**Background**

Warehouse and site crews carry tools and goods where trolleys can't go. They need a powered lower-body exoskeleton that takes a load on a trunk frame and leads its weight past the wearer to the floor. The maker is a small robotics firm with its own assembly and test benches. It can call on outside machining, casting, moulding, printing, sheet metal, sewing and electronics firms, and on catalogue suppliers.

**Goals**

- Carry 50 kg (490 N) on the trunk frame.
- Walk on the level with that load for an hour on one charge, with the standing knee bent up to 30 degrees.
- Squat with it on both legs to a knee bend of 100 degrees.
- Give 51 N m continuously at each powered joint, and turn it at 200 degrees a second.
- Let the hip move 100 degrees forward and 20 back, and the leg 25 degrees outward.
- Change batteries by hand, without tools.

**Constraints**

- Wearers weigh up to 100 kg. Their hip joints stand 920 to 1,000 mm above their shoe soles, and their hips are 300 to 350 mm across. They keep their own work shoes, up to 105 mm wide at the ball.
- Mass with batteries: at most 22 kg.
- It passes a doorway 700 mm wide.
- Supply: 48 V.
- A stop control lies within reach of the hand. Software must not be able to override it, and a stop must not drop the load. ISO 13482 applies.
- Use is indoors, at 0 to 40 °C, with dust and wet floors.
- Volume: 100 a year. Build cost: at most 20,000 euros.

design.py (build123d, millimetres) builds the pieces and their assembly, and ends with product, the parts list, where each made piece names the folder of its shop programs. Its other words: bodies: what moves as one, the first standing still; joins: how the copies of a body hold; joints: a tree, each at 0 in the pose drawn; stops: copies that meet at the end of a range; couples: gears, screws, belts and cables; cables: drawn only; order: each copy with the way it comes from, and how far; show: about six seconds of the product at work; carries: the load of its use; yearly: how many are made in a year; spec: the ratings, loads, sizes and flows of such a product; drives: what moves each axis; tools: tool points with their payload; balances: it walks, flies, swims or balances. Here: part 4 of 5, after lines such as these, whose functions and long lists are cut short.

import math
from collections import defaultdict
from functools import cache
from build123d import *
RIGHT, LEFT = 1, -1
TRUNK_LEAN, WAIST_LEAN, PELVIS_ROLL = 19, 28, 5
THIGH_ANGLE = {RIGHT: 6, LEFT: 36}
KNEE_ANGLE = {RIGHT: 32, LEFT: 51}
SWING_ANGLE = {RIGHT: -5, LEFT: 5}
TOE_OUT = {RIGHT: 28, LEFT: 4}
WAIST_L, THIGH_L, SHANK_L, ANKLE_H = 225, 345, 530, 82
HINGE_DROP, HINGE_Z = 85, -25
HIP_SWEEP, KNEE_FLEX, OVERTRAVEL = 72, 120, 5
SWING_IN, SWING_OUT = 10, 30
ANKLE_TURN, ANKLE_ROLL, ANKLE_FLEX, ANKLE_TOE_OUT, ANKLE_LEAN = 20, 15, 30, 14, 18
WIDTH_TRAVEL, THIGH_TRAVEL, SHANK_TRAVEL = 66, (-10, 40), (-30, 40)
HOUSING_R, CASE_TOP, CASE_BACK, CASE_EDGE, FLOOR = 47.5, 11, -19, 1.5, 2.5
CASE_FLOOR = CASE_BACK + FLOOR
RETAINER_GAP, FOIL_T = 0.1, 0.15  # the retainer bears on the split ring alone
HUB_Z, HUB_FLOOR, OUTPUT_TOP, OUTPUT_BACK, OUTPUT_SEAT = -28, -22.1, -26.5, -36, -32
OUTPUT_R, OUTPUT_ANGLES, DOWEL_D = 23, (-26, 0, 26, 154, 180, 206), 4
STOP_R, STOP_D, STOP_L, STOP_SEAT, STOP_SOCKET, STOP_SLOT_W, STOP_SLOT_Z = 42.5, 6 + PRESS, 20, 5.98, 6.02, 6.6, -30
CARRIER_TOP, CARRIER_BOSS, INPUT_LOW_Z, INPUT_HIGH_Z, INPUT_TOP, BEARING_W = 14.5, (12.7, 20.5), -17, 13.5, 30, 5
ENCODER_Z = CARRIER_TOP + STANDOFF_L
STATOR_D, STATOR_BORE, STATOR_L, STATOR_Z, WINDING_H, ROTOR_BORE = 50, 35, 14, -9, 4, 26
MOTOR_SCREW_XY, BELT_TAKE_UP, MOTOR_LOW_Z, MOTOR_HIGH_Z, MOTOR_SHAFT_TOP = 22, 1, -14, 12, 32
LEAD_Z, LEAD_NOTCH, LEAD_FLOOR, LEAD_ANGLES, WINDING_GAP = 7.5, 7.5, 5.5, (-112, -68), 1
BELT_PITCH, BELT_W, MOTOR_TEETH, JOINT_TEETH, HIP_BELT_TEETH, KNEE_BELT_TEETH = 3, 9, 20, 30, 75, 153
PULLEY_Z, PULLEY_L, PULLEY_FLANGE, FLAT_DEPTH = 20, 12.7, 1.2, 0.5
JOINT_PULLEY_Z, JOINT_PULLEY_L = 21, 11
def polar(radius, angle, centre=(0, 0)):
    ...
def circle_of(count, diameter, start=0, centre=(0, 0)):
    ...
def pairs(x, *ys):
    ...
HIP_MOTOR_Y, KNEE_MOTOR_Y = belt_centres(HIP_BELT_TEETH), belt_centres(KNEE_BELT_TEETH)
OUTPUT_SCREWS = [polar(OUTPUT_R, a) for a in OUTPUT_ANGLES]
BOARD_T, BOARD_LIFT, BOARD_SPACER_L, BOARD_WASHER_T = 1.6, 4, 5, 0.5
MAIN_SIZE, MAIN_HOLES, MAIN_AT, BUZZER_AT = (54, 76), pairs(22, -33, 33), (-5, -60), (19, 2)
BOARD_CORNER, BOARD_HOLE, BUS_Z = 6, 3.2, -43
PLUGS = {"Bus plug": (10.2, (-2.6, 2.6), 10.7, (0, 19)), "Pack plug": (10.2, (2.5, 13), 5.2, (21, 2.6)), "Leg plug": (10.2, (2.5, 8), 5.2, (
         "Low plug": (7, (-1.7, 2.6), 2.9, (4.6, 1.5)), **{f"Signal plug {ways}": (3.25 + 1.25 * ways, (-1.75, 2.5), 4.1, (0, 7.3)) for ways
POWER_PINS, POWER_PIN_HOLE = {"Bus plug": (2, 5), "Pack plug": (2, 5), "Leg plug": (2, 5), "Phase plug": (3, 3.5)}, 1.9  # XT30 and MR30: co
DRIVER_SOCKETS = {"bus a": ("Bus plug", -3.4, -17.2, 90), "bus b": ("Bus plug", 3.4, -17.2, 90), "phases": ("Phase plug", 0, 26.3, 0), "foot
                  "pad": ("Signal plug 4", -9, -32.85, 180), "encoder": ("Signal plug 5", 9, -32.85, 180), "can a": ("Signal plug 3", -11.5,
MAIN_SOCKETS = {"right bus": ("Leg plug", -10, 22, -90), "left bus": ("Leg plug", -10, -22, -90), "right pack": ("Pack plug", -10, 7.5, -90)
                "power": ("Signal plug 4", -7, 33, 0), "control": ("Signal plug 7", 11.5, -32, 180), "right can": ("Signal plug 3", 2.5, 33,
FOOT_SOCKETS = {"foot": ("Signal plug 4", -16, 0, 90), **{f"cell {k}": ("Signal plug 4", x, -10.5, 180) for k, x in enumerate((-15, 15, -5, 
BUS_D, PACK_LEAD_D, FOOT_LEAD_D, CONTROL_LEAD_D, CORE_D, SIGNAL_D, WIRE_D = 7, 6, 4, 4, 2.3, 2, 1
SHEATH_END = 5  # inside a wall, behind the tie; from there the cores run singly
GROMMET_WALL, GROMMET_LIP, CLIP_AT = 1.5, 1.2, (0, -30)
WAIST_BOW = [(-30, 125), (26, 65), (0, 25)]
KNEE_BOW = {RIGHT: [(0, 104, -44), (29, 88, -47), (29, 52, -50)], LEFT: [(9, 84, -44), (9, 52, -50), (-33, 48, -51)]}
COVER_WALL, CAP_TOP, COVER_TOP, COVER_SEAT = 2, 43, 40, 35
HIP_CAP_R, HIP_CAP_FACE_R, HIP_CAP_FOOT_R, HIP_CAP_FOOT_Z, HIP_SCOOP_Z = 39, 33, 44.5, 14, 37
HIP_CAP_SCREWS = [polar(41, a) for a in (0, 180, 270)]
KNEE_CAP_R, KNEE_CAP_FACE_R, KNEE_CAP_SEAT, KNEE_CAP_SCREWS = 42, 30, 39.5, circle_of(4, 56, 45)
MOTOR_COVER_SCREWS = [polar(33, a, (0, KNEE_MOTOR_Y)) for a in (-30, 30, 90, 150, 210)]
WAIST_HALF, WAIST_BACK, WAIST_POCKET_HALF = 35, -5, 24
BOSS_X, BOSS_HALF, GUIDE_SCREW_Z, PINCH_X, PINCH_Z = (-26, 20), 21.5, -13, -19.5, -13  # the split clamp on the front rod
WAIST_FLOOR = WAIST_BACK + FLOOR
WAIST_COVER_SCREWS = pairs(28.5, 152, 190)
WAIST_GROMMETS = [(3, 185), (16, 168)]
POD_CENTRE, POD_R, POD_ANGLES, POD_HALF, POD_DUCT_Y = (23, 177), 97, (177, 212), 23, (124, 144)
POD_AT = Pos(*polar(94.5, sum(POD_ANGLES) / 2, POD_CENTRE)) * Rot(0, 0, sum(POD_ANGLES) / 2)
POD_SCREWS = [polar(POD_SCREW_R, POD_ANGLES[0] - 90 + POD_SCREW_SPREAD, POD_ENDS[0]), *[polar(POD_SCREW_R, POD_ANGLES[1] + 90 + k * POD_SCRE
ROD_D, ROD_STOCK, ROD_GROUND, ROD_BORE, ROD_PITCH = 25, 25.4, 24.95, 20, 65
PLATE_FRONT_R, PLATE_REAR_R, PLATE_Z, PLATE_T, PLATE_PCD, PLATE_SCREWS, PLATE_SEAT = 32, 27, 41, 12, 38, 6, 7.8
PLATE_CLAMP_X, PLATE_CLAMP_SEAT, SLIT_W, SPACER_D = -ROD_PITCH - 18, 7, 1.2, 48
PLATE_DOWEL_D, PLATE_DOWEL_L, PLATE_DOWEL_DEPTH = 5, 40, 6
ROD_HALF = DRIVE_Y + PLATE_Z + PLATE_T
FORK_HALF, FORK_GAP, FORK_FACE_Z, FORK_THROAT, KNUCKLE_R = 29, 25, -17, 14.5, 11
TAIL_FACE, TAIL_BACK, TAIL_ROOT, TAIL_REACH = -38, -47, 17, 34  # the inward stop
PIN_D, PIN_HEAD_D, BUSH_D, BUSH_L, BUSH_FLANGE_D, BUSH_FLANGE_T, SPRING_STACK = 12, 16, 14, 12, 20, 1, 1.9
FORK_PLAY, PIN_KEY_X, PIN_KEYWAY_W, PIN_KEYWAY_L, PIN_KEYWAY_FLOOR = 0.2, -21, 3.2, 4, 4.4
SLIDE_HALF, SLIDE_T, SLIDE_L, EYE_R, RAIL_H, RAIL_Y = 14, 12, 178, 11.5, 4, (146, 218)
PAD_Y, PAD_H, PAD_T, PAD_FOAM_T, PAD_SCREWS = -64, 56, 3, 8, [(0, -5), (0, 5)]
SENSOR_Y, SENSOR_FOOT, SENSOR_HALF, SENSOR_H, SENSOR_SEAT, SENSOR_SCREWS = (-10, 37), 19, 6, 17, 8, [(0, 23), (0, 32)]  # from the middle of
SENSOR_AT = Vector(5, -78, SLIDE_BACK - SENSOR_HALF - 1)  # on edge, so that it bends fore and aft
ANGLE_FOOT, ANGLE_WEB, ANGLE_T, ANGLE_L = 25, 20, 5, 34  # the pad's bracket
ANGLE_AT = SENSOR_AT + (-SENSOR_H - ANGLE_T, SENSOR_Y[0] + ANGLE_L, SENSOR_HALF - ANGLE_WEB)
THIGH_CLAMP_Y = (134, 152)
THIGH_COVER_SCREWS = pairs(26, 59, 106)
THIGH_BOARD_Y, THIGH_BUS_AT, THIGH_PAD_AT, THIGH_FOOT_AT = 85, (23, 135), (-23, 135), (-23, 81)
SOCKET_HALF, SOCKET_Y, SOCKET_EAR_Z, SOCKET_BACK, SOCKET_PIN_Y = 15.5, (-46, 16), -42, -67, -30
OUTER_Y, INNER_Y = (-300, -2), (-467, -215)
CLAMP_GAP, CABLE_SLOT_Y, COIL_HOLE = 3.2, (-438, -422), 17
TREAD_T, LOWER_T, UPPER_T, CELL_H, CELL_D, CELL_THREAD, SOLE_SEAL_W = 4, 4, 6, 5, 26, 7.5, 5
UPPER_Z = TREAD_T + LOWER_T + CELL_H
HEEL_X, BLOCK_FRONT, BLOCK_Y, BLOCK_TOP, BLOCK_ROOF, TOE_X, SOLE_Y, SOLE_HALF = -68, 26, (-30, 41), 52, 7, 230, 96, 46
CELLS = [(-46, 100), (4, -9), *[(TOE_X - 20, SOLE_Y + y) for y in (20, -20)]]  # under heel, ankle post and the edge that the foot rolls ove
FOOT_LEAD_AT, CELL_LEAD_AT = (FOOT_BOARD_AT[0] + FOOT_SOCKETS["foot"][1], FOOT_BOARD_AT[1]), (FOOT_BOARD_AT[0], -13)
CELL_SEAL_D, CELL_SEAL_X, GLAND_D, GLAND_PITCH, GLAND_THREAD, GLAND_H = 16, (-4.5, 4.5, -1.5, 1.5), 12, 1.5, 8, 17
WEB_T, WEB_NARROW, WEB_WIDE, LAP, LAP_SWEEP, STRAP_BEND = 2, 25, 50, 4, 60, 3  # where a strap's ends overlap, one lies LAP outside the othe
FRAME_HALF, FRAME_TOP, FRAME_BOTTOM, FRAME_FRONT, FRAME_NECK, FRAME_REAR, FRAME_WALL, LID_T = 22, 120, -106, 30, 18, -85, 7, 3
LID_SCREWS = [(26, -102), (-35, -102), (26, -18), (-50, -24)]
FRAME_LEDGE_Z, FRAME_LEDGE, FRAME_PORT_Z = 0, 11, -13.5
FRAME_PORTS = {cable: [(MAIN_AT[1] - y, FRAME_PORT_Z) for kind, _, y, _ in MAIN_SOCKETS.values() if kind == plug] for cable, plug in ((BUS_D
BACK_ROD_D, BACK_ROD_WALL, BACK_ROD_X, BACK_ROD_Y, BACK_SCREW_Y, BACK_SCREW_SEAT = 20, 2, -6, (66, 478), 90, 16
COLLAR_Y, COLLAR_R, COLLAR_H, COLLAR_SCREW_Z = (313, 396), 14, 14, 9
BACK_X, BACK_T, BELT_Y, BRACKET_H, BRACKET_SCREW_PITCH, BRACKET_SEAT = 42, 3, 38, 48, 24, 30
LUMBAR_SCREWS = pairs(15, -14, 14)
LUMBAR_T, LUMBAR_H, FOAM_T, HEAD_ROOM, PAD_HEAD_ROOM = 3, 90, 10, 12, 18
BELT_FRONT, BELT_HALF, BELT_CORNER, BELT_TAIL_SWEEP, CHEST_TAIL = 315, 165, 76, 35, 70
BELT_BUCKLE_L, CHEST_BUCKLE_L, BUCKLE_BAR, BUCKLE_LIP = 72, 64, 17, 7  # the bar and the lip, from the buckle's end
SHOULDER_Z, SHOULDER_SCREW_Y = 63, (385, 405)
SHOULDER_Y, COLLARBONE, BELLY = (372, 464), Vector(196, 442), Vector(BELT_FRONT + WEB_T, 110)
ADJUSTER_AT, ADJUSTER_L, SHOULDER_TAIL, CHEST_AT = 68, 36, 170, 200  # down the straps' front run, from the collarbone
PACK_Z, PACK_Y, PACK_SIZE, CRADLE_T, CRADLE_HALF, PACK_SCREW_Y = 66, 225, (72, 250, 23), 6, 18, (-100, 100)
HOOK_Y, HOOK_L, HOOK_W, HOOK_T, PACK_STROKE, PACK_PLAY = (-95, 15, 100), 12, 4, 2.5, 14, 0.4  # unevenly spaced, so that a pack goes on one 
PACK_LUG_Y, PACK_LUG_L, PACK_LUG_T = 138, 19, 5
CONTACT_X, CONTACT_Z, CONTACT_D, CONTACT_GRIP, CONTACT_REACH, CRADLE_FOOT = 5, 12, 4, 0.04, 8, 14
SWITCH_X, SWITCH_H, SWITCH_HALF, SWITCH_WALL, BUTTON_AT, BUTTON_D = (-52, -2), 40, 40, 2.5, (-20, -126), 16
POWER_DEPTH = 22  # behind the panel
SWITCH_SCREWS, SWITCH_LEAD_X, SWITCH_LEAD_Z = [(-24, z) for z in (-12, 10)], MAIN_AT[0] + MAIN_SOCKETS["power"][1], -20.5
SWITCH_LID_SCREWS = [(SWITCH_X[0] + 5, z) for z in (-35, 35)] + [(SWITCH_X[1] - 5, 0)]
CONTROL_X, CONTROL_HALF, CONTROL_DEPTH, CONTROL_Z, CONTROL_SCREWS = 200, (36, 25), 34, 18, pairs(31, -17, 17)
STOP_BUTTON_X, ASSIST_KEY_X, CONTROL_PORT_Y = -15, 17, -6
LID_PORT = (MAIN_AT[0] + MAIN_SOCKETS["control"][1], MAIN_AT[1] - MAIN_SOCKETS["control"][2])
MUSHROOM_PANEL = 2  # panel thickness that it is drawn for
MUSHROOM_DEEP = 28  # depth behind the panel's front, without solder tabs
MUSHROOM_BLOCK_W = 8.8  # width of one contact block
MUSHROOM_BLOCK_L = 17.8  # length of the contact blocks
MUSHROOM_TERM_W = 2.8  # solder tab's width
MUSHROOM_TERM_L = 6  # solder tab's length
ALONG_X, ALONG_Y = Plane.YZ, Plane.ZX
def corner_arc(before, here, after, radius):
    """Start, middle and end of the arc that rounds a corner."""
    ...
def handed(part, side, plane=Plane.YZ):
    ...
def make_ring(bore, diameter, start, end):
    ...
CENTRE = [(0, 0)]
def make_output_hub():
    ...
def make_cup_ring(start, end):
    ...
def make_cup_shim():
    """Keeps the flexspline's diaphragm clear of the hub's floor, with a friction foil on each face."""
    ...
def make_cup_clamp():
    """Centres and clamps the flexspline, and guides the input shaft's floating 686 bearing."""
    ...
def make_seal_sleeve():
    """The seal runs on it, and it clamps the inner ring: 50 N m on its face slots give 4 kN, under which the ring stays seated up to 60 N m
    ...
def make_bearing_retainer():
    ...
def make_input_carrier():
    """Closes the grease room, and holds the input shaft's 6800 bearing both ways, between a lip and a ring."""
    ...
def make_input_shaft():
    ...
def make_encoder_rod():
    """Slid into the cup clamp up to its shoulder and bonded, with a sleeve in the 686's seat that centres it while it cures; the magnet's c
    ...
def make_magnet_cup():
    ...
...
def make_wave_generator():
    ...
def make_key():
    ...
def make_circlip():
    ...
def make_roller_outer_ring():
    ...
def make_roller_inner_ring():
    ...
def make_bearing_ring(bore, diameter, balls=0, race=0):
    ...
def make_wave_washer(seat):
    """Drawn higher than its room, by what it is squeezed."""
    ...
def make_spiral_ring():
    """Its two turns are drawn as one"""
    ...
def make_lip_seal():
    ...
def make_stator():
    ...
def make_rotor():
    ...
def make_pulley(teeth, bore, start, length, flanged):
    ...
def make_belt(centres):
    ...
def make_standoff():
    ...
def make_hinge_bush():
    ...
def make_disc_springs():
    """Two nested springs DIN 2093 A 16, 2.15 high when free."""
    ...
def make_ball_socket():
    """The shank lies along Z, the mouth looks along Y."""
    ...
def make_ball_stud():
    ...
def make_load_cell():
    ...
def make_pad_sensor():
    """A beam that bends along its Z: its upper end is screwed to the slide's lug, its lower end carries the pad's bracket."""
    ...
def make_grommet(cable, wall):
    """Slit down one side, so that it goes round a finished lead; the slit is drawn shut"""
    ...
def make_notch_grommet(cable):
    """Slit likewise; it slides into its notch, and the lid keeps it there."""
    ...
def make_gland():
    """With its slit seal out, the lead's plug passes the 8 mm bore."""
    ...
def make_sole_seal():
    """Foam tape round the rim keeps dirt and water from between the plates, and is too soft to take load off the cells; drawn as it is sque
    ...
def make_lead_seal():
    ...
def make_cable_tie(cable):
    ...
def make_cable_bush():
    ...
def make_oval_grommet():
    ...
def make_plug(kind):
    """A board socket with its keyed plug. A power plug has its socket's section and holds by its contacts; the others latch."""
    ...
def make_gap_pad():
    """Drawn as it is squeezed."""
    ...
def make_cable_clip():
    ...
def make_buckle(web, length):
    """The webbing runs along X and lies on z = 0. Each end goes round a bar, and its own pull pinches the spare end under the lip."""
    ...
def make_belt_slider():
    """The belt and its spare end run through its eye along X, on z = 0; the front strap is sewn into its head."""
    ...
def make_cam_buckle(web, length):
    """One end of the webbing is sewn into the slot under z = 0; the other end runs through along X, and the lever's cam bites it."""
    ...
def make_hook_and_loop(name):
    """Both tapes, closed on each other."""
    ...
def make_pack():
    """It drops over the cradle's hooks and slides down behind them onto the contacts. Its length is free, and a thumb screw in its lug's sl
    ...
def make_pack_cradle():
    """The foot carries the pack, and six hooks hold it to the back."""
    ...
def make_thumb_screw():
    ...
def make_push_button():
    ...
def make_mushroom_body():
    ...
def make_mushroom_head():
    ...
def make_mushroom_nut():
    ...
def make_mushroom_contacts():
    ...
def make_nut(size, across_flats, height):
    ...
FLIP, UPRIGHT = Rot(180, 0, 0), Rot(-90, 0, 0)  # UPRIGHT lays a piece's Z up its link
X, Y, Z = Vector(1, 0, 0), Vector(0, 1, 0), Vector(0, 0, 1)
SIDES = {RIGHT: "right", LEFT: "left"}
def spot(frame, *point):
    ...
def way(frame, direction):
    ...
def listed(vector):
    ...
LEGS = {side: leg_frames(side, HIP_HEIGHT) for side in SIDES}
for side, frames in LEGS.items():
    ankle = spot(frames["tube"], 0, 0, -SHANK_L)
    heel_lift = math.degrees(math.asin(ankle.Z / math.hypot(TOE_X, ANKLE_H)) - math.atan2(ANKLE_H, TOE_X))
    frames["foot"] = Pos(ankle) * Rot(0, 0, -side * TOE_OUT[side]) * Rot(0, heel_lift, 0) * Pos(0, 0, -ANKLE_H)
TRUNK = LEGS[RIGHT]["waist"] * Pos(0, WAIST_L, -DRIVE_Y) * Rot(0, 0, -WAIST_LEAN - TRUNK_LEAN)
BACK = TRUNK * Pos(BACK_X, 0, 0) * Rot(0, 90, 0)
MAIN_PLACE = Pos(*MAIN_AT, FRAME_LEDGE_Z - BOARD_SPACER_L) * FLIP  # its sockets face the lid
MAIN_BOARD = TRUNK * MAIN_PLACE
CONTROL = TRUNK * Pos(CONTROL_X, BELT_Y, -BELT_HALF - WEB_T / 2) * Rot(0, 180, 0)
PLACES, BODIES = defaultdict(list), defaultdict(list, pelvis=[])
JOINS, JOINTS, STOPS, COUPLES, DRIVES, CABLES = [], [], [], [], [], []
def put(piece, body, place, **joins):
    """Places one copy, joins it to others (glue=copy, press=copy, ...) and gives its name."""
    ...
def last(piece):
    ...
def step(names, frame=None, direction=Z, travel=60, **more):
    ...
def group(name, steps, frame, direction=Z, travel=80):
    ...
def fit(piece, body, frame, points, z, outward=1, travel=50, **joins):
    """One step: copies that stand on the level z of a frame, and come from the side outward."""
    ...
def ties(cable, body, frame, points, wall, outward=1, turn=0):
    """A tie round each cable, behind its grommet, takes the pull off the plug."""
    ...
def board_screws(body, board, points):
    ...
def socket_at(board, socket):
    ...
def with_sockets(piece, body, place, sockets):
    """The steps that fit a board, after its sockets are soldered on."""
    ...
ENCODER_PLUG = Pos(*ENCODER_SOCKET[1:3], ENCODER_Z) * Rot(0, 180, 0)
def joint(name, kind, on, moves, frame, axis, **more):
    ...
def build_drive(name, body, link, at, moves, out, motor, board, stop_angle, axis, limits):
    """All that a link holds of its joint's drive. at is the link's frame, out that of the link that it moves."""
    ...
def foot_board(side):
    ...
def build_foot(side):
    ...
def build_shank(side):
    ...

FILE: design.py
def build_thigh(side):
    frames, name = LEGS[side], SIDES[side]
    at, out, body, shank = frames["thigh"], frames["shank"], name + " thigh", name + " shank"
    case, ports = put("Thigh case", body, at), ((BUS_D, THIGH_BUS_AT, 75), (FOOT_LEAD_D, THIGH_FOOT_AT, 0), (SIGNAL_D, THIGH_PAD_AT, 180))
    steps = [
        step(case),
        *[fit(f"Grommet {cable}", body, at, [point], CASE_FLOOR, -1, snap=case) for cable, point, _ in ports],
        *[ties(cable, body, at, [point], CASE_FLOOR, turn=turn) for cable, point, turn in ports],
        *build_drive(name + " knee", body, case, at, shank, out, at * Pos(0, KNEE_MOTOR_Y), at * KNEE_DRIVER, -side * KNEE_FLEX / 2, -side * Z, [-KNEE_ANGLE[side], KNEE_FLEX - KNEE_ANGLE[side]]),
        step(put("Knee cap", body, at), at), fit("Cap screw M3x30", body, at, KNEE_CAP_SCREWS, KNEE_CAP_SEAT),
        step(put("Motor cover", body, at), at), fit("Cap screw M3x30", body, at, MOTOR_COVER_SCREWS, COVER_SEAT),
        *group(body + " cover", [step(put("Thigh cover", body, at)), fit("Insert", body, at, THIGH_COVER_SCREWS, CASE_TOP, -1, press=last("Thigh cover"))], at),
        fit("Cap screw M3x30", body, at, THIGH_COVER_SCREWS, CASE_BACK + 4, -1),
        step(put("Knee flange", shank, out), at, -Z),
        *group(shank, build_shank(side), at, -Z),
        fit("Cap screw M5x20", shank, out, OUTPUT_SCREWS, SOCKET_EAR_Z, -1),
        *group(name + " foot", build_foot(side), out, -Y)]
    lean, toe = KNEE_ANGLE[side] - THIGH_ANGLE[side] - ANKLE_LEAN, side * (TOE_OUT[side] - ANKLE_TOE_OUT)
    joint(name + " ankle", "ball", name + " lower shank", name + " foot", Pos(spot(frames["tube"], 0, 0, -SHANK_L)), Z, holds_by="hand", lifted=True,
          range={"tilt": [-ANKLE_ROLL, ANKLE_ROLL], "lean": [lean - ANKLE_FLEX, lean + ANKLE_FLEX], "turn": [toe - ANKLE_TURN, toe + ANKLE_TURN]})
    return steps


KNEE_DRIVER = Pos(0, THIGH_BOARD_Y, CASE_FLOOR + BOARD_LIFT)


def build_leg(side):
    frames, name, hand = LEGS[side], SIDES[side], SIDES[side].title()
    at, out, hinge = frames["waist"], frames["fork"], frames["slide"]
    body, hip, swings, thigh = name + " waist", name + " fork", name + " slide", name + " thigh"
    pin, pad = out * Pos(0, -HINGE_DROP, HINGE_Z) * ALONG_X.location, hinge * Pos(0, PAD_Y, ANGLE_AT.Z)
    sensor, shell = hinge * Pos(SENSOR_AT) * Rot(0, 90, 0), pad * Pos(0, 0, -PAD_T / 2) * Rot(90, 0, 0)
    end = at * Pos(0, WAIST_L) * Rot(0, 0, 90 - side * (90 + TRUNK_LEAN + WAIST_LEAN))
    link, plate, fork, slide = put(hand + " waist link", body, at), put("End plate", body, end * Pos(0, 0, PLATE_Z)), put("Hip fork", hip, out), put("Thigh slide", swings, hinge)
    joint(name + " width", "slide", "pelvis", body, end, -Z, range=[0, WIDTH_TRAVEL], holds_by=[plate, "Rear rod-1"], lifted=True)
    flexed = THIGH_ANGLE[side] - WAIST_LEAN
    steps = [
        step(link),
        fit(f"Grommet {BUS_D}", body, at, [(side * x, y) for x, y in WAIST_GROMMETS], WAIST_FLOOR, -1, snap=link),
        ties(BUS_D, body, at, [(side * x, y) for x, y in WAIST_GROMMETS], WAIST_FLOOR, turn=-side * 90),
        *build_drive(name + " hip", body, link, at, hip, out, at * Pos(0, HIP_MOTOR_Y) * Rot(0, 0, 180), at * hip_driver(side), 0, side * Z, [-HIP_SWEEP - flexed, HIP_SWEEP - flexed]),
        step(put("Hip cap", body, at), at), fit("Button screw M3x10", body, at, HIP_CAP_SCREWS, HIP_CAP_FOOT_Z),
        step(put(hand + " pod cover", body, at), at), fit("Cap screw M3x30", body, at, [(side * x, y) for x, y in POD_SCREWS], COVER_SEAT),
        *group(body + " cover", [
            step(cover := put("Waist cover", body, at)), fit("Insert", body, at, WAIST_COVER_SCREWS, CASE_TOP, -1, press=cover),
            step(put("Pulley disc", body, at * Pos(0, HIP_MOTOR_Y), glue=cover), at)], at),
        fit("Cap screw M3x20", body, at, WAIST_COVER_SCREWS, WAIST_BACK, -1),
        step(fork, at, -Z), fit("Cap screw M5x10", hip, out, OUTPUT_SCREWS, OUTPUT_SEAT, -1), fit("Cable clip", hip, out, [CLIP_AT], OUTPUT_BACK, -1, glue=fork),
        *group(swings, [
            step(slide), *[fit("Hinge bush", swings, pin, CENTRE, k * (FORK_GAP / 2 - BUSH_FLANGE_T), k, press=slide) for k in (1, -1)],
            step(put("Pad sensor", swings, sensor), sensor, -Z), fit("Cap screw M4x16", swings, sensor, SENSOR_SCREWS, -SENSOR_SEAT, -1),
            step(put("Pad bracket", swings, hinge * Pos(ANGLE_AT) * Rot(90, 0, 0)), sensor, -Z), fit("Button screw M4x12", swings, sensor, PAD_SCREWS, -SENSOR_H - ANGLE_T, -1),
            step(put("Pad shell", swings, shell), hinge, -Z), fit("Button screw M4x8", swings, pad, PAD_SCREWS, -PAD_T, -1), step(put("Pad foam", swings, shell, glue=last("Pad shell")), hinge, -Z)], out, -Y),
        step(put("Damping rod", hip, pin), pin, -Z, 70), fit("Button screw M3x6", hip, out, [(PIN_KEY_X, -HINGE_DROP)], OUTPUT_BACK, -1),
        fit("Disc springs", hip, pin, CENTRE, FORK_HALF), fit("Button screw M8x16", hip, pin, CENTRE, FORK_HALF + SPRING_STACK)]
    swing = [-SWING_IN - SWING_ANGLE[side], SWING_OUT - SWING_ANGLE[side]]
    # The rod's 3 N m of friction damps the swing, and holds a hanging leg only within about 10 degrees of plumb; further out the wearer holds it
    joint(name + " swing", "hinge", hip, swings, hinge, -X, range=swing, holds_by=[last("Damping rod"), last("Hinge bush")], lifted=True)
    STOPS.extend({"joint": name + " swing", "at": angle, "between": [slide, fork]} for angle in swing)
    clamps = [(0, y) for y in THIGH_CLAMP_Y]
    washers = fit("Washer M6", thigh, frames["thigh"], clamps, CASE_BACK - SLIDE_T, -1)
    screws = fit("Cap screw M6x25", thigh, frames["thigh"], clamps, CASE_BACK - SLIDE_T - 1.6, -1)
    joint(name + " thigh length", "slide", swings, thigh, frames["thigh"] * Pos(*clamps[0], CASE_BACK), -Y, range=list(THIGH_TRAVEL), holds_by=[last("Washer M6"), slide], lifted=True)
    STOPS.extend({"joint": name + " thigh length", "at": length, "between": [screw, slide]} for length, screw in zip(THIGH_TRAVEL, screws["put"][::-1]))
    steps += [*group(thigh, build_thigh(side), hinge), washers, screws]
    guide = fit("Cap screw M5x10", body, at * ALONG_Y.location, [(GUIDE_SCREW_Z, 0)], WAIST_L + BOSS_HALF)
    STOPS.extend({"joint": name + " width", "at": width, "between": [guide["put"][0], "Front rod-1"]} for width in (0, WIDTH_TRAVEL))
    return [*group(name + " leg", steps, at, travel=90), guide,
            fit("Cap screw M6x40", body, at * ALONG_Y.location, [(PINCH_Z, side * PINCH_X)], WAIST_L + BOSS_HALF),
            *group(body + " spacer", [step(spacer := put("Plate spacer", body, end)), fit("Plate dowel", body, end, PLATE_DOWELS, (CASE_TOP + PLATE_Z - PLATE_DOWEL_L) / 2, press=spacer)], at),
            step(plate, at),
            fit("Cap screw M4x45", body, end, circle_of(PLATE_SCREWS, PLATE_PCD), PLATE_Z + PLATE_SEAT),
            fit("Cap screw M5x20", body, end * ALONG_Y.location, [(PLATE_Z + PLATE_T / 2, PLATE_CLAMP_X)], PLATE_CLAMP_SEAT),
            *[fit("Rod plug", "pelvis", TRUNK, [p], side * ROD_HALF, side, glue=rod) for p, rod in zip(CROSS_RODS, ("Front rod-1", "Rear rod-1"))]]


def build_frame():
    at, body, front, up = TRUNK, "pelvis", TRUNK * ALONG_X.location, TRUNK * ALONG_Y.location
    frame, box, low = put("Central frame", body, at), put("Switch box", body, at), FRAME_BOTTOM - SWITCH_H
    lid_screws, outlet = [(z, x) for x, z in SWITCH_LID_SCREWS], at * Pos(*LID_PORT) * Rot(0, 0, 90)
    return [
        step(frame),
        step(put("Front rod", body, at * Rot(0, 0, TRUNK_LEAN + WAIST_LEAN), glue=frame), at, travel=340), fit("Cap screw M5x20", body, front, CENTRE, FRAME_FRONT),
        step(put("Rear rod", body, at * Pos(-ROD_PITCH, 0), glue=frame), at, travel=340), fit("Cap screw M5x10", body, front, CENTRE, FRAME_REAR, -1),
        fit("Board spacer", body, at, MAIN_SCREWS, FRAME_LEDGE_Z, -1), *with_sockets("Main board", body, MAIN_BOARD, MAIN_SOCKETS), *board_screws(body, MAIN_BOARD, MAIN_HOLES),
        *[step([put(f"Notch grommet {cable}", body, front * Pos(*p, FRAME_FRONT - FRAME_WALL)) for p in ports], at, -Z) for cable, ports in FRAME_PORTS.items()],
        *[ties(cable, body, front, ports, FRAME_FRONT - FRAME_WALL, -1) for cable, ports in FRAME_PORTS.items()],
        *group("frame lid", [
            step(lid := put("Frame lid", body, at * Pos(0, 0, -FRAME_HALF - LID_T))), fit("Lid grommet", body, outlet, CENTRE, -FRAME_HALF, -1, snap=lid),
            ties(CONTROL_LEAD_D, body, outlet, CENTRE, -FRAME_HALF)], at, -Z),
        fit("Button screw M3x8", body, at, LID_SCREWS, -FRAME_HALF - LID_T, -1),
        step(box, at, -Y), fit("Button screw M4x8", body, up, [(z, x) for x, z in SWITCH_SCREWS], FRAME_BOTTOM - SWITCH_WALL, -1),
        step(put("Button nut", body, at * Pos(*BUTTON_AT, SWITCH_HALF - SWITCH_WALL - 3)), at, -Y), fit("Power button", body, at, [BUTTON_AT], SWITCH_HALF),
        fit("Insert", body, up, lid_screws, low + SWITCH_WALL, -1, press=box),
        step(put("Switch lid", body, at), at, -Y), fit("Button screw M3x6", body, up, lid_screws, low, -1)]


def build_control_box():
    at, body, top, rear = CONTROL, "pelvis", CONTROL * Pos(0, CONTROL_HALF[1], CONTROL_Z) * UPRIGHT, CONTROL * ALONG_X.location
    box, stop, inlet = put("Control box", body, at), top * Pos(STOP_BUTTON_X, 0), [(CONTROL_PORT_Y, CONTROL_Z)]
    return [
        *group("control box", [
            step(box), fit("Insert", body, at, CONTROL_SCREWS, SWITCH_WALL, -1, press=box),
            step(put("Button nut", body, top * Pos(ASSIST_KEY_X, 0, -SWITCH_WALL - 3) * Rot(0, 0, 30)), at, -Z), fit("Assist key", body, top, [(ASSIST_KEY_X, 0)], 0),
            step(put("Stop button nut", body, stop * Pos(0, 0, MUSHROOM_PANEL - SWITCH_WALL)), at, -Z),
            step([put("Stop button", body, stop), put("Stop button head", body, stop)], stop), step(put("Stop button contacts", body, stop), at, -Z),
            fit("Grommet 4", body, rear, inlet, CONTROL_HALF[0] - SWITCH_WALL, snap=box), ties(CONTROL_LEAD_D, body, rear, inlet, CONTROL_HALF[0] - SWITCH_WALL, -1),
            step(put("Control lid", body, at), at, -Z)], at),
        fit("Large washer M3", body, at, CONTROL_SCREWS, -WEB_T, -1, 20), fit("Button screw M3x10", body, at, CONTROL_SCREWS, -WEB_T - 0.8, -1, 20)]


def on_chest(distance):
    """A frame on the front straps' outer face: X across the wearer, Y up the straps."""
    return TRUNK * Pos(*front_run(distance, WEB_T / 2)) * Rot(0, 0, Y.get_angle(COLLARBONE - BELLY)) * Rot(0, 90, 0)


def build_shoulder_strap(side, lower):
    at = on_chest(ADJUSTER_AT) * Pos(side * SHOULDER_Z, 0) * Rot(0, 0, -90)
    buckle = put("Shoulder buckle", "pelvis", at, sew=lower)
    upper = put("Shoulder strap", "pelvis", TRUNK * Pos(0, 0, -side * SHOULDER_Z))
    return group(upper.lower(), [step(lower), step(buckle, at, -X), step(upper, in_place="threaded")], TRUNK, Y)


def build_back():
    at, body, front, rod = TRUNK, "pelvis", TRUNK * ALONG_X.location, TRUNK * Pos(BACK_ROD_X, 0) * UPRIGHT
    waist = BACK * Pos(0, BELT_Y, BACK_T) * Rot(90, 0, 0)
    chest, navel = on_chest(CHEST_AT), BACK * Pos(0, BELT_Y, BELT_FRONT - BACK_X - WEB_T / 2)
    cradles = [BACK * Pos(side * PACK_Z, PACK_Y) * Rot(0, 180, 0) for side in SIDES]
    plate, belt = put("Back plate", body, BACK), put("Waist belt", body, waist)
    sliders = [put("Belt slider", body, navel * Pos(side * SHOULDER_Z, 0)) for side in SIDES]
    straps = [put("Front strap", body, at * Pos(0, 0, -side * SHOULDER_Z), sew=slider) for side, slider in zip(SIDES, sliders)]
    buckle = put("Chest buckle", body, chest)
    halves = [put("Chest strap", body, chest * Rot(0, 0, turn) * Rot(90, 0, 0), sew=strap) for turn, strap in zip((0, 180), straps)]
    return [
        step(put("Back rod", body, rod, glue="Central frame-1"), rod), fit("Cap screw M5x10", body, at, [(BACK_ROD_X, BACK_SCREW_Y)], BACK_SCREW_SEAT),
        *[step(put("Rod collar", body, rod * Pos(0, 0, y)), rod, travel=190) for y in COLLAR_Y],
        step(put("Rod cap", body, rod * Pos(0, 0, BACK_ROD_Y[1]), glue="Back rod-1"), rod),
        step(put("Lumbar bracket", body, at), front), fit("Cap screw M5x20", body, front, BRACKET_SCREWS, BRACKET_SEAT),
        step(plate, front), fit("Button screw M4x10", body, BACK, COLLAR_SCREWS, BACK_T),
        fit("Set screw M4x4", body, front, [(y, 0) for y in COLLAR_Y], BACK_ROD_X - COLLAR_R, -1),
        step([put("Pack cradle", body, place) for place in cradles], cradles[0]),
        *[fit("Pack contact", body, place * ALONG_Y.location, [(z, x) for x, z in pairs(CONTACT_X, CONTACT_Z)], CONTACT_REACH - PACK_SIZE[1] / 2, -1, 30, press=f"Pack cradle-{k}") for k, place in enumerate(cradles, 1)],
        fit("Button screw M4x8", body, BACK, PACK_SCREWS, BACK_T),
        step([put("Battery pack", body, place) for place in cradles], path=[listed(way(at, Y) * PACK_STROKE), listed(way(at, -X) * 60)]),
        *[fit("Thumb screw", body, place, [(0, PACK_LUG_Y)], CRADLE_T + PACK_LUG_T) for place in cradles],
        step(put("Back foam", body, BACK * Pos(0, 0, BACK_T), glue=plate), front),
        *group("belt", [step([put("Belt buckle", body, navel), *sliders]), step(belt, in_place="threaded")], front),
        step(put("Lumbar plate", body, waist), at, -Y, 100),
        fit("Button screw M4x16", body, BACK, [(x, BELT_Y + y) for x, y in LUMBAR_SCREWS], BACK_T + WEB_T + LUMBAR_T),
        step(put("Lumbar foam", body, waist, glue="Lumbar plate-1"), path=[listed(way(at, X) * 20), listed(way(at, -Y) * 120)]),
        *build_control_box(),
        *build_shoulder_strap(RIGHT, straps[0]), *build_shoulder_strap(LEFT, straps[1]),
        fit("Large washer M4", body, BACK, SHOULDER_SCREWS, BACK_T + WEB_T, travel=20), fit("Button screw M4x12", body, BACK, SHOULDER_SCREWS, BACK_T + WEB_T + 1, travel=20),
        fit("Nut M4", body, BACK, SHOULDER_SCREWS, 0, -1),
        *group("chest strap", [step(buckle), step(halves, in_place="threaded")], chest)]


def hip_driver(side):
    angle = sum(POD_ANGLES) / 2
    return Pos(side * POD_AT.position.X, POD_AT.position.Y, WAIST_FLOOR + BOARD_LIFT) * Rot(0, 0, side * angle)


ORDER = build_frame() + build_leg(RIGHT) + build_leg(LEFT) + build_back()


# ---------------------------------------------------------------- cables

def on(body, frame, *points):
    return [(body, spot(frame, *p)) for p in points]


def bends(diameter, corners):
    """Points and directions of a cable that rounds its corners at 3.2 diameters."""
    points = [[corners[0][0], corners[0][1], corners[1][1] - corners[0][1]]]
    for (_, before), (body, here), (_, after) in zip(corners, corners[1:], corners[2:]):
        if (here - before).get_angle(after - here) < 0.5:
            points.append([body, here, after - before])
            continue
        start, middle, end = corner_arc(before, here, after, 3.2 * diameter)
        points += [[body, start, here - before], *[[body, middle, end - start]] * ((here - before).get_angle(after - here) > 50), [body, end, after - here]]
    points.append([corners[-1][0], corners[-1][1], corners[-1][1] - corners[-2][1]])
    return points


def cable(diameter, points):
    CABLES.append({"d": diameter, "finish": "black rubber", "through": [[body, listed(at), listed(along.normalized())] for body, at, along in points]})


def lead(diameter, corners):
    cable(diameter, bends(diameter, corners))


def cores(count, body, frame, *stations):
    """Power cores side by side; a station is their middle and the step from one to the next."""
    for k in range(count):
        lead(CORE_D, on(body, frame, *[Vector(middle) + Vector(across) * (k - (count - 1) / 2) for middle, across in stations]))


def plug(board, socket, beyond=0):
    """Where the lead leaves a plug, or a point so far along the board beyond it."""
    y, z = PLUGS[socket[0]][3]
    return tuple(spot(socket_at(board, socket), 0, y + beyond, z))


def pin_step(board, socket):
    return way(socket_at(board, socket), X) * POWER_PINS[socket[0]][1]

def down_to_pins(board, socket, z, order=1, stagger=0):
    """The stations by which cores come down from z to an upright plug, each from stagger higher than the one before."""
    end, across = plug(board, socket), pin_step(board, socket) * order
    return [((*end[:2], z), across + Z * stagger), (end, across)]


def tied(point, wall, outward=1):
    """The middle of the tie behind a grommet."""
    return *point, wall + outward * 2 * GROMMET_LIP


def down_to(point, z):
    return [(*point[:2], z), point]


def motor_lead(motor, angle, radius):
    return [tuple(spot(motor, *polar(r, angle), LEAD_Z)) for r in (STATOR_D / 2 - 1.6, radius)]


def motor_cores(motor, angle, radius, order=1):
    return [(point, way(motor, Vector(polar(order * apart, angle + 90)))) for point, apart in zip(motor_lead(motor, angle, radius), (CORE_D, LAYER))]


def bus_end(point, floor, toward, z, order=1):
    """Where the bus's sheath ends over a port: the stations of its two power cores and the points of its signal lead, which lies on the side toward, up to their bend at z."""
    side = Vector(polar(1, toward))
    start, bend, across = Vector(*point, floor + SHEATH_END), Vector(*point, z), Z.cross(side) * order * CORE_D
    return [(start - side * CORE_OFF, across), (bend - side * CORE_OFF, across + Z * 3)], [start + side * SIGNAL_OFF, bend + side * 2 * SIGNAL_OFF]


ENCODER_LEAD = [tuple(spot(ENCODER_PLUG * Pos(0, y), 0, *PLUGS["Low plug"][3])) for y in (0, 5)]
CORE_OFF, SIGNAL_OFF = 0.6, 1.3  # from the bus's middle
DUCT_Z, LAYER = 8.1, 2.6  # leads lie in the pod's duct in two layers


def wire_hip(side):
    body, at, motor, board = SIDES[side] + " waist", LEGS[side]["waist"], Pos(0, HIP_MOTOR_Y) * Rot(0, 0, 180), hip_driver(side)
    ends = {name: plug(board, socket) for name, socket in DRIVER_SOCKETS.items()}
    (far, near), low, high = LEAD_ANGLES[::side], DUCT_Z - LAYER / 2, DUCT_Z + LAYER / 2

    def own(x, y, z):
        return side * x, y, z

    def duct(y, z, x, rise):
        """Through the duct at y and z, and up inside the pod at x."""
        return [own(-10 - (y - POD_DUCT_Y[0]) / 2, y, z), own(x, y, z), own(x, y, rise)]

    def round_the_bus(socket, z, x, rise):
        return [*duct(132.6, z, x, rise), own(-64, 134, rise), (*tuple(spot(board, 13, -10))[:2], rise), *down_to(ends[socket], rise)]

    abreast, nested = (0, -CORE_D, 0), own(LAYER, 0, LAYER)
    cores(3, body, at, *motor_cores(motor, far, 36, side), (own(8, 127.7, low), own(-2.2, -CORE_D, 0)), (own(-43, 127.7, low), abreast), (own(-43, 127.7, 31), (0, -CORE_D, LAYER)),
          *down_to_pins(board, DRIVER_SOCKETS["phases"], 31, side, LAYER))
    lead(SIGNAL_D, on(body, at, *motor_lead(motor, near, 33), own(-2, 122, 11), own(-2, 132.6, 10), *round_the_bus("hall", low, -50, 24)))
    lead(SIGNAL_D, on(body, at, *ENCODER_LEAD, (20, 36, 27), (20, 96, 27), own(4, 132.6, 15), *round_the_bus("encoder", high, -47, 27)))
    for (x, y), socket, duct_y, rise_x, outside, toward in zip(WAIST_GROMMETS, "ab"[::side], (140, 137.5), (-53, -56), (1, -1), (156, 313)):
        power, signal = bus_end((side * x, y), WAIST_FLOOR, 90 + side * (toward - 90), 14, -side * outside)
        cores(2, body, at, *power, *zip(duct(duct_y, DUCT_Z, rise_x, 32), (Z * LAYER, nested, nested)), *down_to_pins(board, DRIVER_SOCKETS["bus " + socket], 32, -1, LAYER))
        lead(SIGNAL_D, on(body, at, *signal, *duct(duct_y + outside * LAYER, DUCT_Z, rise_x + 3 * outside, 21.5), *down_to(ends["can " + socket], 20)))


def wire_knee(side):
    name, frames = SIDES[side], LEGS[side]
    body, at, motor = name + " thigh", frames["thigh"], Pos(0, KNEE_MOTOR_Y)
    ends = {key: plug(KNEE_DRIVER, socket) for key, socket in DRIVER_SOCKETS.items()}
    power, signal = bus_end(THIGH_BUS_AT, CASE_FLOOR, -90, 4)
    cores(2, body, at, *power, *down_to_pins(KNEE_DRIVER, DRIVER_SOCKETS["bus b"], 19, -1, CORE_D))
    lead(SIGNAL_D, on(body, at, signal[0], signal[1] - Z * 3, *down_to(ends["can b"], 5)))
    cores(3, body, at, *motor_cores(motor, LEAD_ANGLES[0], 34), ((-13, 146, LEAD_Z), X * 2.4), ((-8, 128, 17), X * 2.8), *down_to_pins(KNEE_DRIVER, DRIVER_SOCKETS["phases"], 17))
    lead(SIGNAL_D, on(body, at, *motor_lead(motor, LEAD_ANGLES[1], 34), (13, 124, LEAD_Z), *down_to(ends["hall"], LEAD_Z)))
    lead(SIGNAL_D, on(body, at, *ENCODER_LEAD, (3, 24, ENCODER_Z - 2), (0, 40, 19), *down_to(ends["encoder"], 12)))
    x, y, z = SENSOR_AT + (1.5 - SENSOR_H, 27.5, 1.5 - SENSOR_HALF)
    lead(SIGNAL_D, on(name + " slide", frames["slide"], (x, y, z), (-26, y, z), (-26, PAD_Y - 24, -8))
         + on(body, at, (-24, 150, -32), (-10, 150, -52), (-9, 135, -58), (*THIGH_PAD_AT, -46), tied(THIGH_PAD_AT, CASE_FLOOR), (*THIGH_PAD_AT, 6), (-16, 110, 6), (-16, 60, 6), *down_to(ends["pad"], 6)))


def out_of_frame(socket, shift=0):
    """Lays two cores from a plug on the main board into their sheath, and gives the sheath's way out through its grommet."""
    x, y, across = FRAME_FRONT - FRAME_WALL - SHEATH_END, MAIN_AT[1] - socket[2], pin_step(MAIN_PLACE, socket)
    cores(2, "pelvis", TRUNK, *[(plug(MAIN_PLACE, socket, beyond), across) for beyond in (0, 2.5)], *[((x - back, y, FRAME_PORT_Z + shift), across.normalized() * CORE_D) for back in (2.5, 0)])
    return [(x, y, FRAME_PORT_Z), (FRAME_FRONT + 25, y, FRAME_PORT_Z)]


def wire_bus(side):
    name, frames = SIDES[side], LEGS[side]
    arrives, leaves = ((side * x, y) for x, y in WAIST_GROMMETS)
    start = out_of_frame(MAIN_SOCKETS[name + " bus"], CORE_OFF)
    x, y, z = start[0]
    lead(SIGNAL_D, on("pelvis", TRUNK, (x, y, z - SIGNAL_OFF), (x - 3, y, z - SIGNAL_OFF), (x - 15, y, 2 - FRAME_HALF), *down_to(plug(MAIN_PLACE, MAIN_SOCKETS[name + " can"]), 1.2 - FRAME_HALF)))
    lead(BUS_D, on("pelvis", TRUNK, *start, (*start[-1][:2], side * 80))
         + on(name + " waist", frames["waist"], (*arrives, -60), tied(arrives, WAIST_FLOOR), (*arrives, WAIST_FLOOR + SHEATH_END)))
    lead(BUS_D, on(name + " waist", frames["waist"], (*leaves, WAIST_FLOOR + SHEATH_END), tied(leaves, WAIST_FLOOR), (*leaves, BUS_Z), *[(side * x, y, BUS_Z) for x, y in WAIST_BOW], (0, 0, BUS_Z))
         + on(name + " fork", frames["fork"], (*CLIP_AT, BUS_Z), (0, -43, BUS_Z), (THIGH_BUS_AT[0], -64, TAIL_BACK - 6), (THIGH_BUS_AT[0], -100, TAIL_BACK - 6))
         + on(name + " thigh", frames["thigh"], (THIGH_BUS_AT[0], 215, BUS_Z), (*THIGH_BUS_AT, BUS_Z), tied(THIGH_BUS_AT, CASE_FLOOR), (*THIGH_BUS_AT, CASE_FLOOR + SHEATH_END)))
    pack, x, y, z = out_of_frame(MAIN_SOCKETS[name + " pack"]), BACK_X - CONTACT_Z, PACK_Y - PACK_SIZE[1] / 2 - CRADLE_FOOT, side * PACK_Z
    lead(PACK_LEAD_D, on("pelvis", TRUNK, *pack, (*pack[-1][:2], z), (x, -25, z), (x, y - 18, z)))
    cores(2, "pelvis", TRUNK, *[((x, y - below, z), Z * apart) for below, apart in ((18, CORE_D), (14, CORE_D), (4, 2 * CONTACT_X), (0, 2 * CONTACT_X))])


COIL_R, COIL_PITCH, COIL_TURNS, COIL_TOP = 6, 45, 3, -42  # the coil in the shank


def wire_foot(side):
    name, frames = SIDES[side], LEGS[side]
    tube, foot, board = frames["tube"], frames["foot"], foot_board(side)

    def coil(turns):
        swell = min(1, (turns + 0.75) / 0.75, (COIL_TURNS + 0.75 - turns) / 0.75)
        return spot(tube, *polar(COIL_R * math.sin(swell * math.pi / 2) ** 2, 360 * turns), COIL_TOP - COIL_PITCH * turns)

    upper = (on(name + " thigh", frames["thigh"], *down_to(plug(KNEE_DRIVER, DRIVER_SOCKETS["foot"]), 16)[::-1], (*THIGH_FOOT_AT, 16), tied(THIGH_FOOT_AT, CASE_FLOOR), (*THIGH_FOOT_AT, -42), *KNEE_BOW[side])
             + on(name + " shank", tube, (0, 0, SOCKET_Y[1] + 22), (0, 0, 0)))
    coiled = [[name + " shank", coil(k / 8), coil(k / 8 + 0.001) - coil(k / 8 - 0.001)] for k in range(-5, 8 * COIL_TURNS + 6)]
    middle, end = sum(CABLE_SLOT_Y) / 2, plug(board, FOOT_SOCKETS["foot"])
    lower = (on(name + " lower shank", tube, (0, 0, INNER_Y[1] - 12), (0, 0, middle + 11), (0, 20, middle - 13))
             + on(name + " foot", foot, (HEEL_X + 20, side * 22, 125), (*end[:2], BLOCK_TOP + GLAND_H + 15), (*end[:2], BLOCK_TOP), end))
    cable(FOOT_LEAD_D, bends(FOOT_LEAD_D, upper) + coiled + bends(FOOT_LEAD_D, lower))
    z = UPPER_Z - WEB_T - 1.3  # under the straps
    for k, ((x, y), across, via) in enumerate(zip(CELLS, CELL_SEAL_X, ([], [], [(170, 96), (100, 72)], [(100, 64)]))):
        hole = (CELL_LEAD_AT[0] + across, CELL_LEAD_AT[1])
        path = [*via, *[(hole[0], v) for _, v in via[-1:]], hole]
        edge = Vector(x, y) + (Vector(path[0]) - Vector(x, y)).normalized() * CELL_D / 2
        lead(SIGNAL_D, on(name + " foot", foot, *[(u, side * v, z) for u, v in [(edge.X, edge.Y), *path]], (hole[0], side * hole[1], 40), *down_to(plug(board, FOOT_SOCKETS[f"cell {k}"]), 40)))


def wire_buttons():
    lead(SIGNAL_D, on("pelvis", TRUNK, (*BUTTON_AT, SWITCH_HALF - POWER_DEPTH), (*BUTTON_AT, SWITCH_LEAD_Z), (SWITCH_LEAD_X, FRAME_BOTTOM - 7, SWITCH_LEAD_Z),
                      *down_to(plug(MAIN_PLACE, MAIN_SOCKETS["power"]), SWITCH_LEAD_Z)))
    x, y, z = ASSIST_KEY_X + 8, CONTROL_PORT_Y, CONTROL_Z
    lead(CONTROL_LEAD_D, on("pelvis", TRUNK, plug(MAIN_PLACE, MAIN_SOCKETS["control"]), tied(LID_PORT, -FRAME_HALF), (*LID_PORT, -50), (24, -10, -88), (55, BELT_Y + y, -109), (95, BELT_Y + y, -155))
         + on("pelvis", CONTROL, (CONTROL_HALF[0] + 18, y, z), (x, y, z)))
    lead(SIGNAL_D, on("pelvis", CONTROL, (x, y + 1, z), (ASSIST_KEY_X, y + 1, z), (ASSIST_KEY_X, CONTROL_HALF[1] - POWER_DEPTH, z)))
    tabs = CONTROL_HALF[1] - MUSHROOM_DEEP - MUSHROOM_TERM_L
    for block, pole in pairs(1, -1, 1):
        tab_x, tab_z = STOP_BUTTON_X + block * MUSHROOM_BLOCK_W / 2, z + pole * (MUSHROOM_BLOCK_L / 2 - 0.8 * MUSHROOM_TERM_W)
        core, level = (y - 0.9 + 0.5 * block, z + pole * (0.9 + 0.3 * block)), tabs - 6 + block
        lead(WIRE_D, on("pelvis", CONTROL, (x, *core), (x - 4, *core), (x - 18, level, tab_z), (tab_x, level, tab_z), (tab_x, tabs, tab_z)))


wire_buttons()
for side in SIDES:
    wire_bus(side)
    wire_hip(side)
    wire_knee(side)
    wire_foot(side)


# ---------------------------------------------------------------- show

def stance(side, thigh, knee, swing=0, toe=0):
    name, lean = SIDES[side], min(max(knee - thigh, ANKLE_LEAN - ANKLE_FLEX + 2), ANKLE_LEAN + ANKLE_FLEX - 2)
    return {name + " hip": thigh - THIGH_ANGLE[side], name + " knee": knee - KNEE_ANGLE[side], name + " swing": swing,
            name + " ankle.lean": KNEE_ANGLE[side] - THIGH_ANGLE[side] - lean, name + " ankle.turn": toe}


SHOW = [{"move": {**stance(RIGHT, *right), **stance(LEFT, *left)}, "seconds": seconds} for right, left, seconds in (
    ((34, 80), (26, 56), 0.6),
    ((44, 44), (10, 46), 0.6),
    ((24, 50), (36, 84), 0.6),
    ((4, 36), (50, 50), 0.6),
    ((70, 108), (70, 108), 1.2),
    ((26, 48), (40, 48), 1.0),
    ((26, 48, 22, 12), (40, 48, 12, -8), 0.7),
    ((THIGH_ANGLE[RIGHT], KNEE_ANGLE[RIGHT]), (THIGH_ANGLE[LEFT], KNEE_ANGLE[LEFT]), 0.7))]


def copies(name, piece):
    return [place * piece for place in PLACES[name]]


if __name__ == "__main__":
    assembly = Compound(children=[
        *copies("Right waist link", make_right_waist_link()),  # Right waist link
        *copies("Left waist link", make_left_waist_link()),  # Left waist link
        *copies("Thigh case", make_thigh_case()),  # Thigh case
        *copies("Knee flange", make_knee_flange()),  # Knee flange
        *copies("Back rod", make_back_rod()),  # Back rod
        *copies("Bearing retainer", make_bearing_retainer()),  # Bearing retainer
        *copies("Hip fork", make_hip_fork()),  # Hip fork
        *copies("Ankle post", make_ankle_post()),  # Ankle post
        *copies("Output hub", make_output_hub()),  # Output hub
        *copies("Cup clamp", make_cup_clamp()),  # Cup clamp
        *copies("Motor shaft", make_motor_shaft()),  # Motor shaft
        *copies("Thigh slide", make_thigh_slide()),  # Thigh slide
        *copies("Shank socket", make_shank_socket()),  # Shank socket
        *copies("Front rod", make_front_rod()),  # Front rod
        *copies("Rear rod", make_rear_rod()),  # Rear rod
        *copies("Lower plate", make_lower_plate()),  # Lower plate
        *copies("End plate", make_end_plate()),  # End plate
        *copies("Plate spacer", make_plate_spacer()),  # Plate spacer
        *copies("Rod plug", make_rod_plug()),  # Rod plug
        *copies("Central frame", make_central_frame()),  # Central frame
        *copies("Lumbar bracket", make_lumbar_bracket()),  # Lumbar bracket
        *copies("Rod collar", make_rod_collar()),  # Rod collar
        *copies("Rod cap", make_rod_cap()),  # Rod cap
        *copies("Pulley disc", make_pulley_disc()),  # Pulley disc
        *copies("Shank clamp", make_shank_clamp()),  # Shank clamp
        *copies("Input carrier", make_input_carrier()),  # Input carrier
        *copies("Motor can", make_motor_can()),  # Motor can
        *copies("Motor cap", make_motor_cap()),  # Motor cap
        *copies("Magnet cup", make_magnet_cup()),  # Magnet cup
        *copies("Outer tube", make_outer_tube()),  # Outer tube
        *copies("Inner tube", make_inner_tube()),  # Inner tube
        *copies("Ankle ferrule", make_ankle_ferrule()),  # Ankle ferrule
        *copies("Pad bracket", make_pad_bracket()),  # Pad bracket
        *copies("Right heel block", make_right_heel_block()),  # Right heel block
        *copies("Left heel block", make_left_heel_block()),  # Left heel block
        *copies("Back plate", make_back_plate()),  # Back plate
        *copies("Right upper plate", make_right_upper_plate()),  # Right upper plate
        *copies("Left upper plate", make_left_upper_plate()),  # Left upper plate
        *copies("Frame lid", make_frame_lid()),  # Frame lid
        *copies("Input shaft", make_input_shaft()),  # Input shaft
        *copies("Damping rod", make_damping_rod()),  # Damping rod
        *copies("Seal sleeve", make_seal_sleeve()),  # Seal sleeve
        *copies("Cup shim", make_cup_shim()),  # Cup shim
        *copies("Encoder rod", make_encoder_rod()),  # Encoder rod
        *copies("Tube guide", make_tube_guide()),  # Tube guide
        *copies("Hip cap", make_hip_cap()),  # Hip cap
        *copies("Waist cover", make_waist_cover()),  # Waist cover
        *copies("Right pod cover", make_right_pod_cover()),  # Right pod cover
        *copies("Left pod cover", make_left_pod_cover()),  # Left pod cover
        *copies("Switch box", make_switch_box()),  # Switch box
        *copies("Switch lid", make_switch_lid()),  # Switch lid
        *copies("Control box", make_control_box()),  # Control box
        *copies("Control lid", make_control_lid()),  # Control lid
        *copies("Knee cap", make_knee_cap()),  # Knee cap
        *copies("Motor cover", make_motor_cover()),  # Motor cover
        *copies("Thigh cover", make_thigh_cover()),  # Thigh cover
        *copies("Lumbar plate", make_lumbar_plate()),  # Lumbar plate
        *copies("Pad shell", make_pad_shell()),  # Pad shell
        *copies("Back foam", make_back_foam()),  # Back foam
        *copies("Lumbar foam", make_lumbar_foam()),  # Lumbar foam
        *copies("Pad foam", make_pad_foam()),  # Pad foam
        *copies("Waist belt", make_waist_belt()),  # Waist belt
        *copies("Shoulder strap", make_shoulder_strap()),  # Shoulder strap
        *copies("Front strap", make_front_strap()),  # Front strap
        *copies("Chest strap", make_chest_strap()),  # Chest strap
        *copies("Heel strap", make_heel_strap()),  # Heel strap
        *copies("Instep strap", make_instep_strap()),  # Instep strap
        *copies("Toe strap", make_toe_strap()),  # Toe strap
        *copies("Tread", make_tread()),  # Tread
        *copies("Main board", make_main_board()),  # Main board
        *copies("Driver board", make_driver_board()),  # Driver board
        *copies("Encoder board", make_encoder_board()),  # Encoder board
        *copies("Foot board", make_foot_board()),  # Foot board
        *copies("Circular spline", make_circular_spline()),  # Circular spline
        *copies("Flexspline", make_flexspline()),  # Flexspline
        *copies("Wave generator", make_wave_generator()),  # Wave generator
        *copies("Crossed roller outer ring", make_roller_outer_ring()),  # Crossed roller outer ring
        *copies("Crossed roller inner ring", make_roller_inner_ring()),  # Crossed roller inner ring
        *copies("Motor stator", make_stator()),  # Motor stator
        *copies("Motor rotor", make_rotor()),  # Motor rotor
        *copies("Motor pulley", make_pulley(MOTOR_TEETH, 8, PULLEY_Z, PULLEY_L, True)),  # Motor pulley
        *copies("Motor spacer", make_ring(8.1, 10.5, 0, PULLEY_Z - MOTOR_HIGH_Z - BEARING_W)),  # Motor spacer
        *copies("Wave washer", make_wave_washer(16)),  # Wave washer
        *copies("Input wave washer", make_wave_washer(13)),  # Input wave washer
        *copies("Spiral ring", make_spiral_ring()),  # Spiral ring
        *copies("Joint pulley", make_pulley(JOINT_TEETH, 10, JOINT_PULLEY_Z, JOINT_PULLEY_L, False)),  # Joint pulley
        *copies("Joint spacer", make_ring(10.1, 12, 0, JOINT_PULLEY_Z - INPUT_HIGH_Z - BEARING_W)),  # Joint spacer
        *copies("Hip belt", make_belt(HIP_MOTOR_Y)),  # Hip belt
        *copies("Knee belt", make_belt(KNEE_MOTOR_Y)),  # Knee belt
        *copies("Lip seal", make_lip_seal()),  # Lip seal
        *copies("Key", make_key()),  # Key
        *copies("Circlip", make_circlip()),  # Circlip
        *copies("Encoder magnet", make_pin(6, 0, 2.5)),  # Encoder magnet
        *copies("Standoff", make_standoff()),  # Standoff
        *copies("Board spacer", make_ring(3.2, 6, 0, BOARD_SPACER_L)),  # Board spacer
        *copies("Pad sensor", make_pad_sensor()),  # Pad sensor
        *copies("Hinge bush", make_hinge_bush()),  # Hinge bush
        *copies("Disc springs", make_disc_springs()),  # Disc springs
        *copies("Ball socket", make_ball_socket()),  # Ball socket
        *copies("Ball stud", make_ball_stud()),  # Ball stud
        *copies("Load cell", make_load_cell()),  # Load cell
        *copies("Grommet 7", make_grommet(BUS_D, FLOOR)),  # Grommet 7
        *copies("Grommet 4", make_grommet(FOOT_LEAD_D, FLOOR)),  # Grommet 4
        *copies("Grommet 2", make_grommet(SIGNAL_D, FLOOR)),  # Grommet 2
        *copies("Lid grommet", make_grommet(CONTROL_LEAD_D, LID_T)),  # Lid grommet
        *copies("Notch grommet 7", make_notch_grommet(BUS_D)),  # Notch grommet 7
        *copies("Notch grommet 6", make_notch_grommet(PACK_LEAD_D)),  # Notch grommet 6
        *copies("Cable gland", make_gland()),  # Cable gland
        *copies("Lead seal", make_lead_seal()),  # Lead seal
        *copies("Right sole seal", handed(make_sole_seal(), RIGHT, Plane.XZ)),  # Right sole seal
        *copies("Left sole seal", handed(make_sole_seal(), LEFT, Plane.XZ)),  # Left sole seal
        *copies("Belt buckle", make_buckle(WEB_WIDE, BELT_BUCKLE_L)),  # Belt buckle
        *copies("Belt slider", make_belt_slider()),  # Belt slider
        *copies("Chest buckle", make_buckle(WEB_NARROW, CHEST_BUCKLE_L)),  # Chest buckle
        *copies("Foot buckle", make_cam_buckle(WEB_NARROW, 38)),  # Foot buckle
        *copies("Shoulder buckle", make_cam_buckle(WEB_WIDE, ADJUSTER_L)),  # Shoulder buckle
        *copies("Heel tape", make_hook_and_loop("Heel")),  # Heel tape
        *copies("Toe tape", make_hook_and_loop("Toe")),  # Toe tape
        *copies("Battery pack", make_pack()),  # Battery pack
        *copies("Pack cradle", make_pack_cradle()),  # Pack cradle
        *copies("Power button", make_push_button()),  # Power button
        *copies("Assist key", make_push_button()),  # Assist key
        *copies("Stop button", make_mushroom_body()),  # Stop button
        *copies("Stop button head", make_mushroom_head()),  # Stop button head
        *copies("Stop button nut", make_mushroom_nut()),  # Stop button nut
        *copies("Stop button contacts", make_mushroom_contacts()),  # Stop button contacts
        *copies("Button nut", make_nut(BUTTON_D, 19, 3)),  # Button nut
        *copies("Large washer M4", make_ring(4.3, 12, 0, 1)),  # Large washer M4
        *copies("Washer M6", make_ring(6.4, 12, 0, 1.6)),  # Washer M6
        *copies("Insert", make_ring(3, 4, -4, 0)),  # Insert
        *copies("Dowel", make_pin(DOWEL_D, 0, 12)),  # Dowel
        *copies("Stop pin", make_pin(STOP_D, 0, STOP_L)),  # Stop pin
        *copies("Ankle stud", make_pin(12, -40, 0)),  # Ankle stud
        *copies("Lock nut", make_nut(12, 18, 6)),  # Lock nut
        *copies("Cable clip", make_cable_clip()),  # Cable clip
        *copies("Bus plug", make_plug("Bus plug")),  # Bus plug
        *copies("Phase plug", make_plug("Phase plug")),  # Phase plug
        *copies("Pack plug", make_plug("Pack plug")),  # Pack plug
        *copies("Leg plug", make_plug("Leg plug")),  # Leg plug
        *copies("Gap pad", make_gap_pad()),  # Gap pad
        *copies("Low plug", make_plug("Low plug")),  # Low plug
        *copies("Signal plug 3", make_plug("Signal plug 3")),  # Signal plug 3
        *copies("Signal plug 4", make_plug("Signal plug 4")),  # Signal plug 4
        *copies("Signal plug 5", make_plug("Signal plug 5")),  # Signal plug 5
        *copies("Signal plug 6", make_plug("Signal plug 6")),  # Signal plug 6
        *copies("Signal plug 7", make_plug("Signal plug 7")),  # Signal plug 7
        *copies("Large washer M3", make_ring(3.2, 9, 0, 0.8)),  # Large washer M3
        *copies("Nut M4", make_nut(4, 7, 5)),  # Nut M4
        *copies("Tube pin", make_pin(DOWEL_D, 0, 6)),  # Tube pin
        *copies("Pack contact", make_pin(CONTACT_D + CONTACT_GRIP, 0, CRADLE_FOOT + CONTACT_REACH)),  # Pack contact
        *copies("Thumb screw", make_thumb_screw()),  # Thumb screw
        *copies("Cable bush", make_cable_bush()),  # Cable bush
        *copies("Oval grommet", make_oval_grommet()),  # Oval grommet
        *copies("Friction foil", make_cup_ring(0, FOIL_T)),  # Friction foil
        *copies("Plate dowel", make_pin(PLATE_DOWEL_D, 0, PLATE_DOWEL_L)),  # Plate dowel
        *copies("Washer M3", make_ring(3.2, 7, 0, BOARD_WASHER_T)),  # Washer M3
        *copies("Cable tie 7", make_cable_tie(BUS_D)),  # Cable tie 7
        *copies("Cable tie 6", make_cable_tie(PACK_LEAD_D)),  # Cable tie 6
        *copies("Cable tie 4", make_cable_tie(FOOT_LEAD_D)),  # Cable tie 4
        *copies("Cable tie 2", make_cable_tie(SIGNAL_D)),  # Cable tie 2
        *copies("Bearing 686 inner ring", make_bearing_ring(6, 8.2, balls=0.75)),  # Bearing 686 inner ring
        *copies("Bearing 686 outer ring", make_bearing_ring(8.6, 13, race=0.6)),  # Bearing 686 outer ring
        *copies("Bearing 688 inner ring", make_bearing_ring(8, 10.6)),  # Bearing 688 inner ring
        *copies("Bearing 688 outer ring", make_bearing_ring(11, 16)),  # Bearing 688 outer ring
        *copies("Bearing 6800 inner ring", make_bearing_ring(10, 12.9)),  # Bearing 6800 inner ring
        *copies("Bearing 6800 outer ring", make_bearing_ring(13.3, 19)),  # Bearing 6800 outer ring
        *copies("Button screw M3x6", make_button_screw(3, 6)),  # Button screw M3x6
        *copies("Button screw M3x8", make_button_screw(3, 8)),  # Button screw M3x8
        *copies("Button screw M3x10", make_button_screw(3, 10)),  # Button screw M3x10
        *copies("Button screw M3x12", make_button_screw(3, 12)),  # Button screw M3x12
        *copies("Button screw M4x8", make_button_screw(4, 8)),  # Button screw M4x8
        *copies("Button screw M4x10", make_button_screw(4, 10)),  # Button screw M4x10
        *copies("Button screw M4x12", make_button_screw(4, 12)),  # Button screw M4x12
        *copies("Button screw M4x16", make_button_screw(4, 16)),  # Button screw M4x16
        *copies("Button screw M5x8", make_button_screw(5, 8)),  # Button screw M5x8
        *copies("Button screw M5x10", make_button_screw(5, 10)),  # Button screw M5x10
        *copies("Button screw M8x16", make_button_screw(8, 16)),  # Button screw M8x16
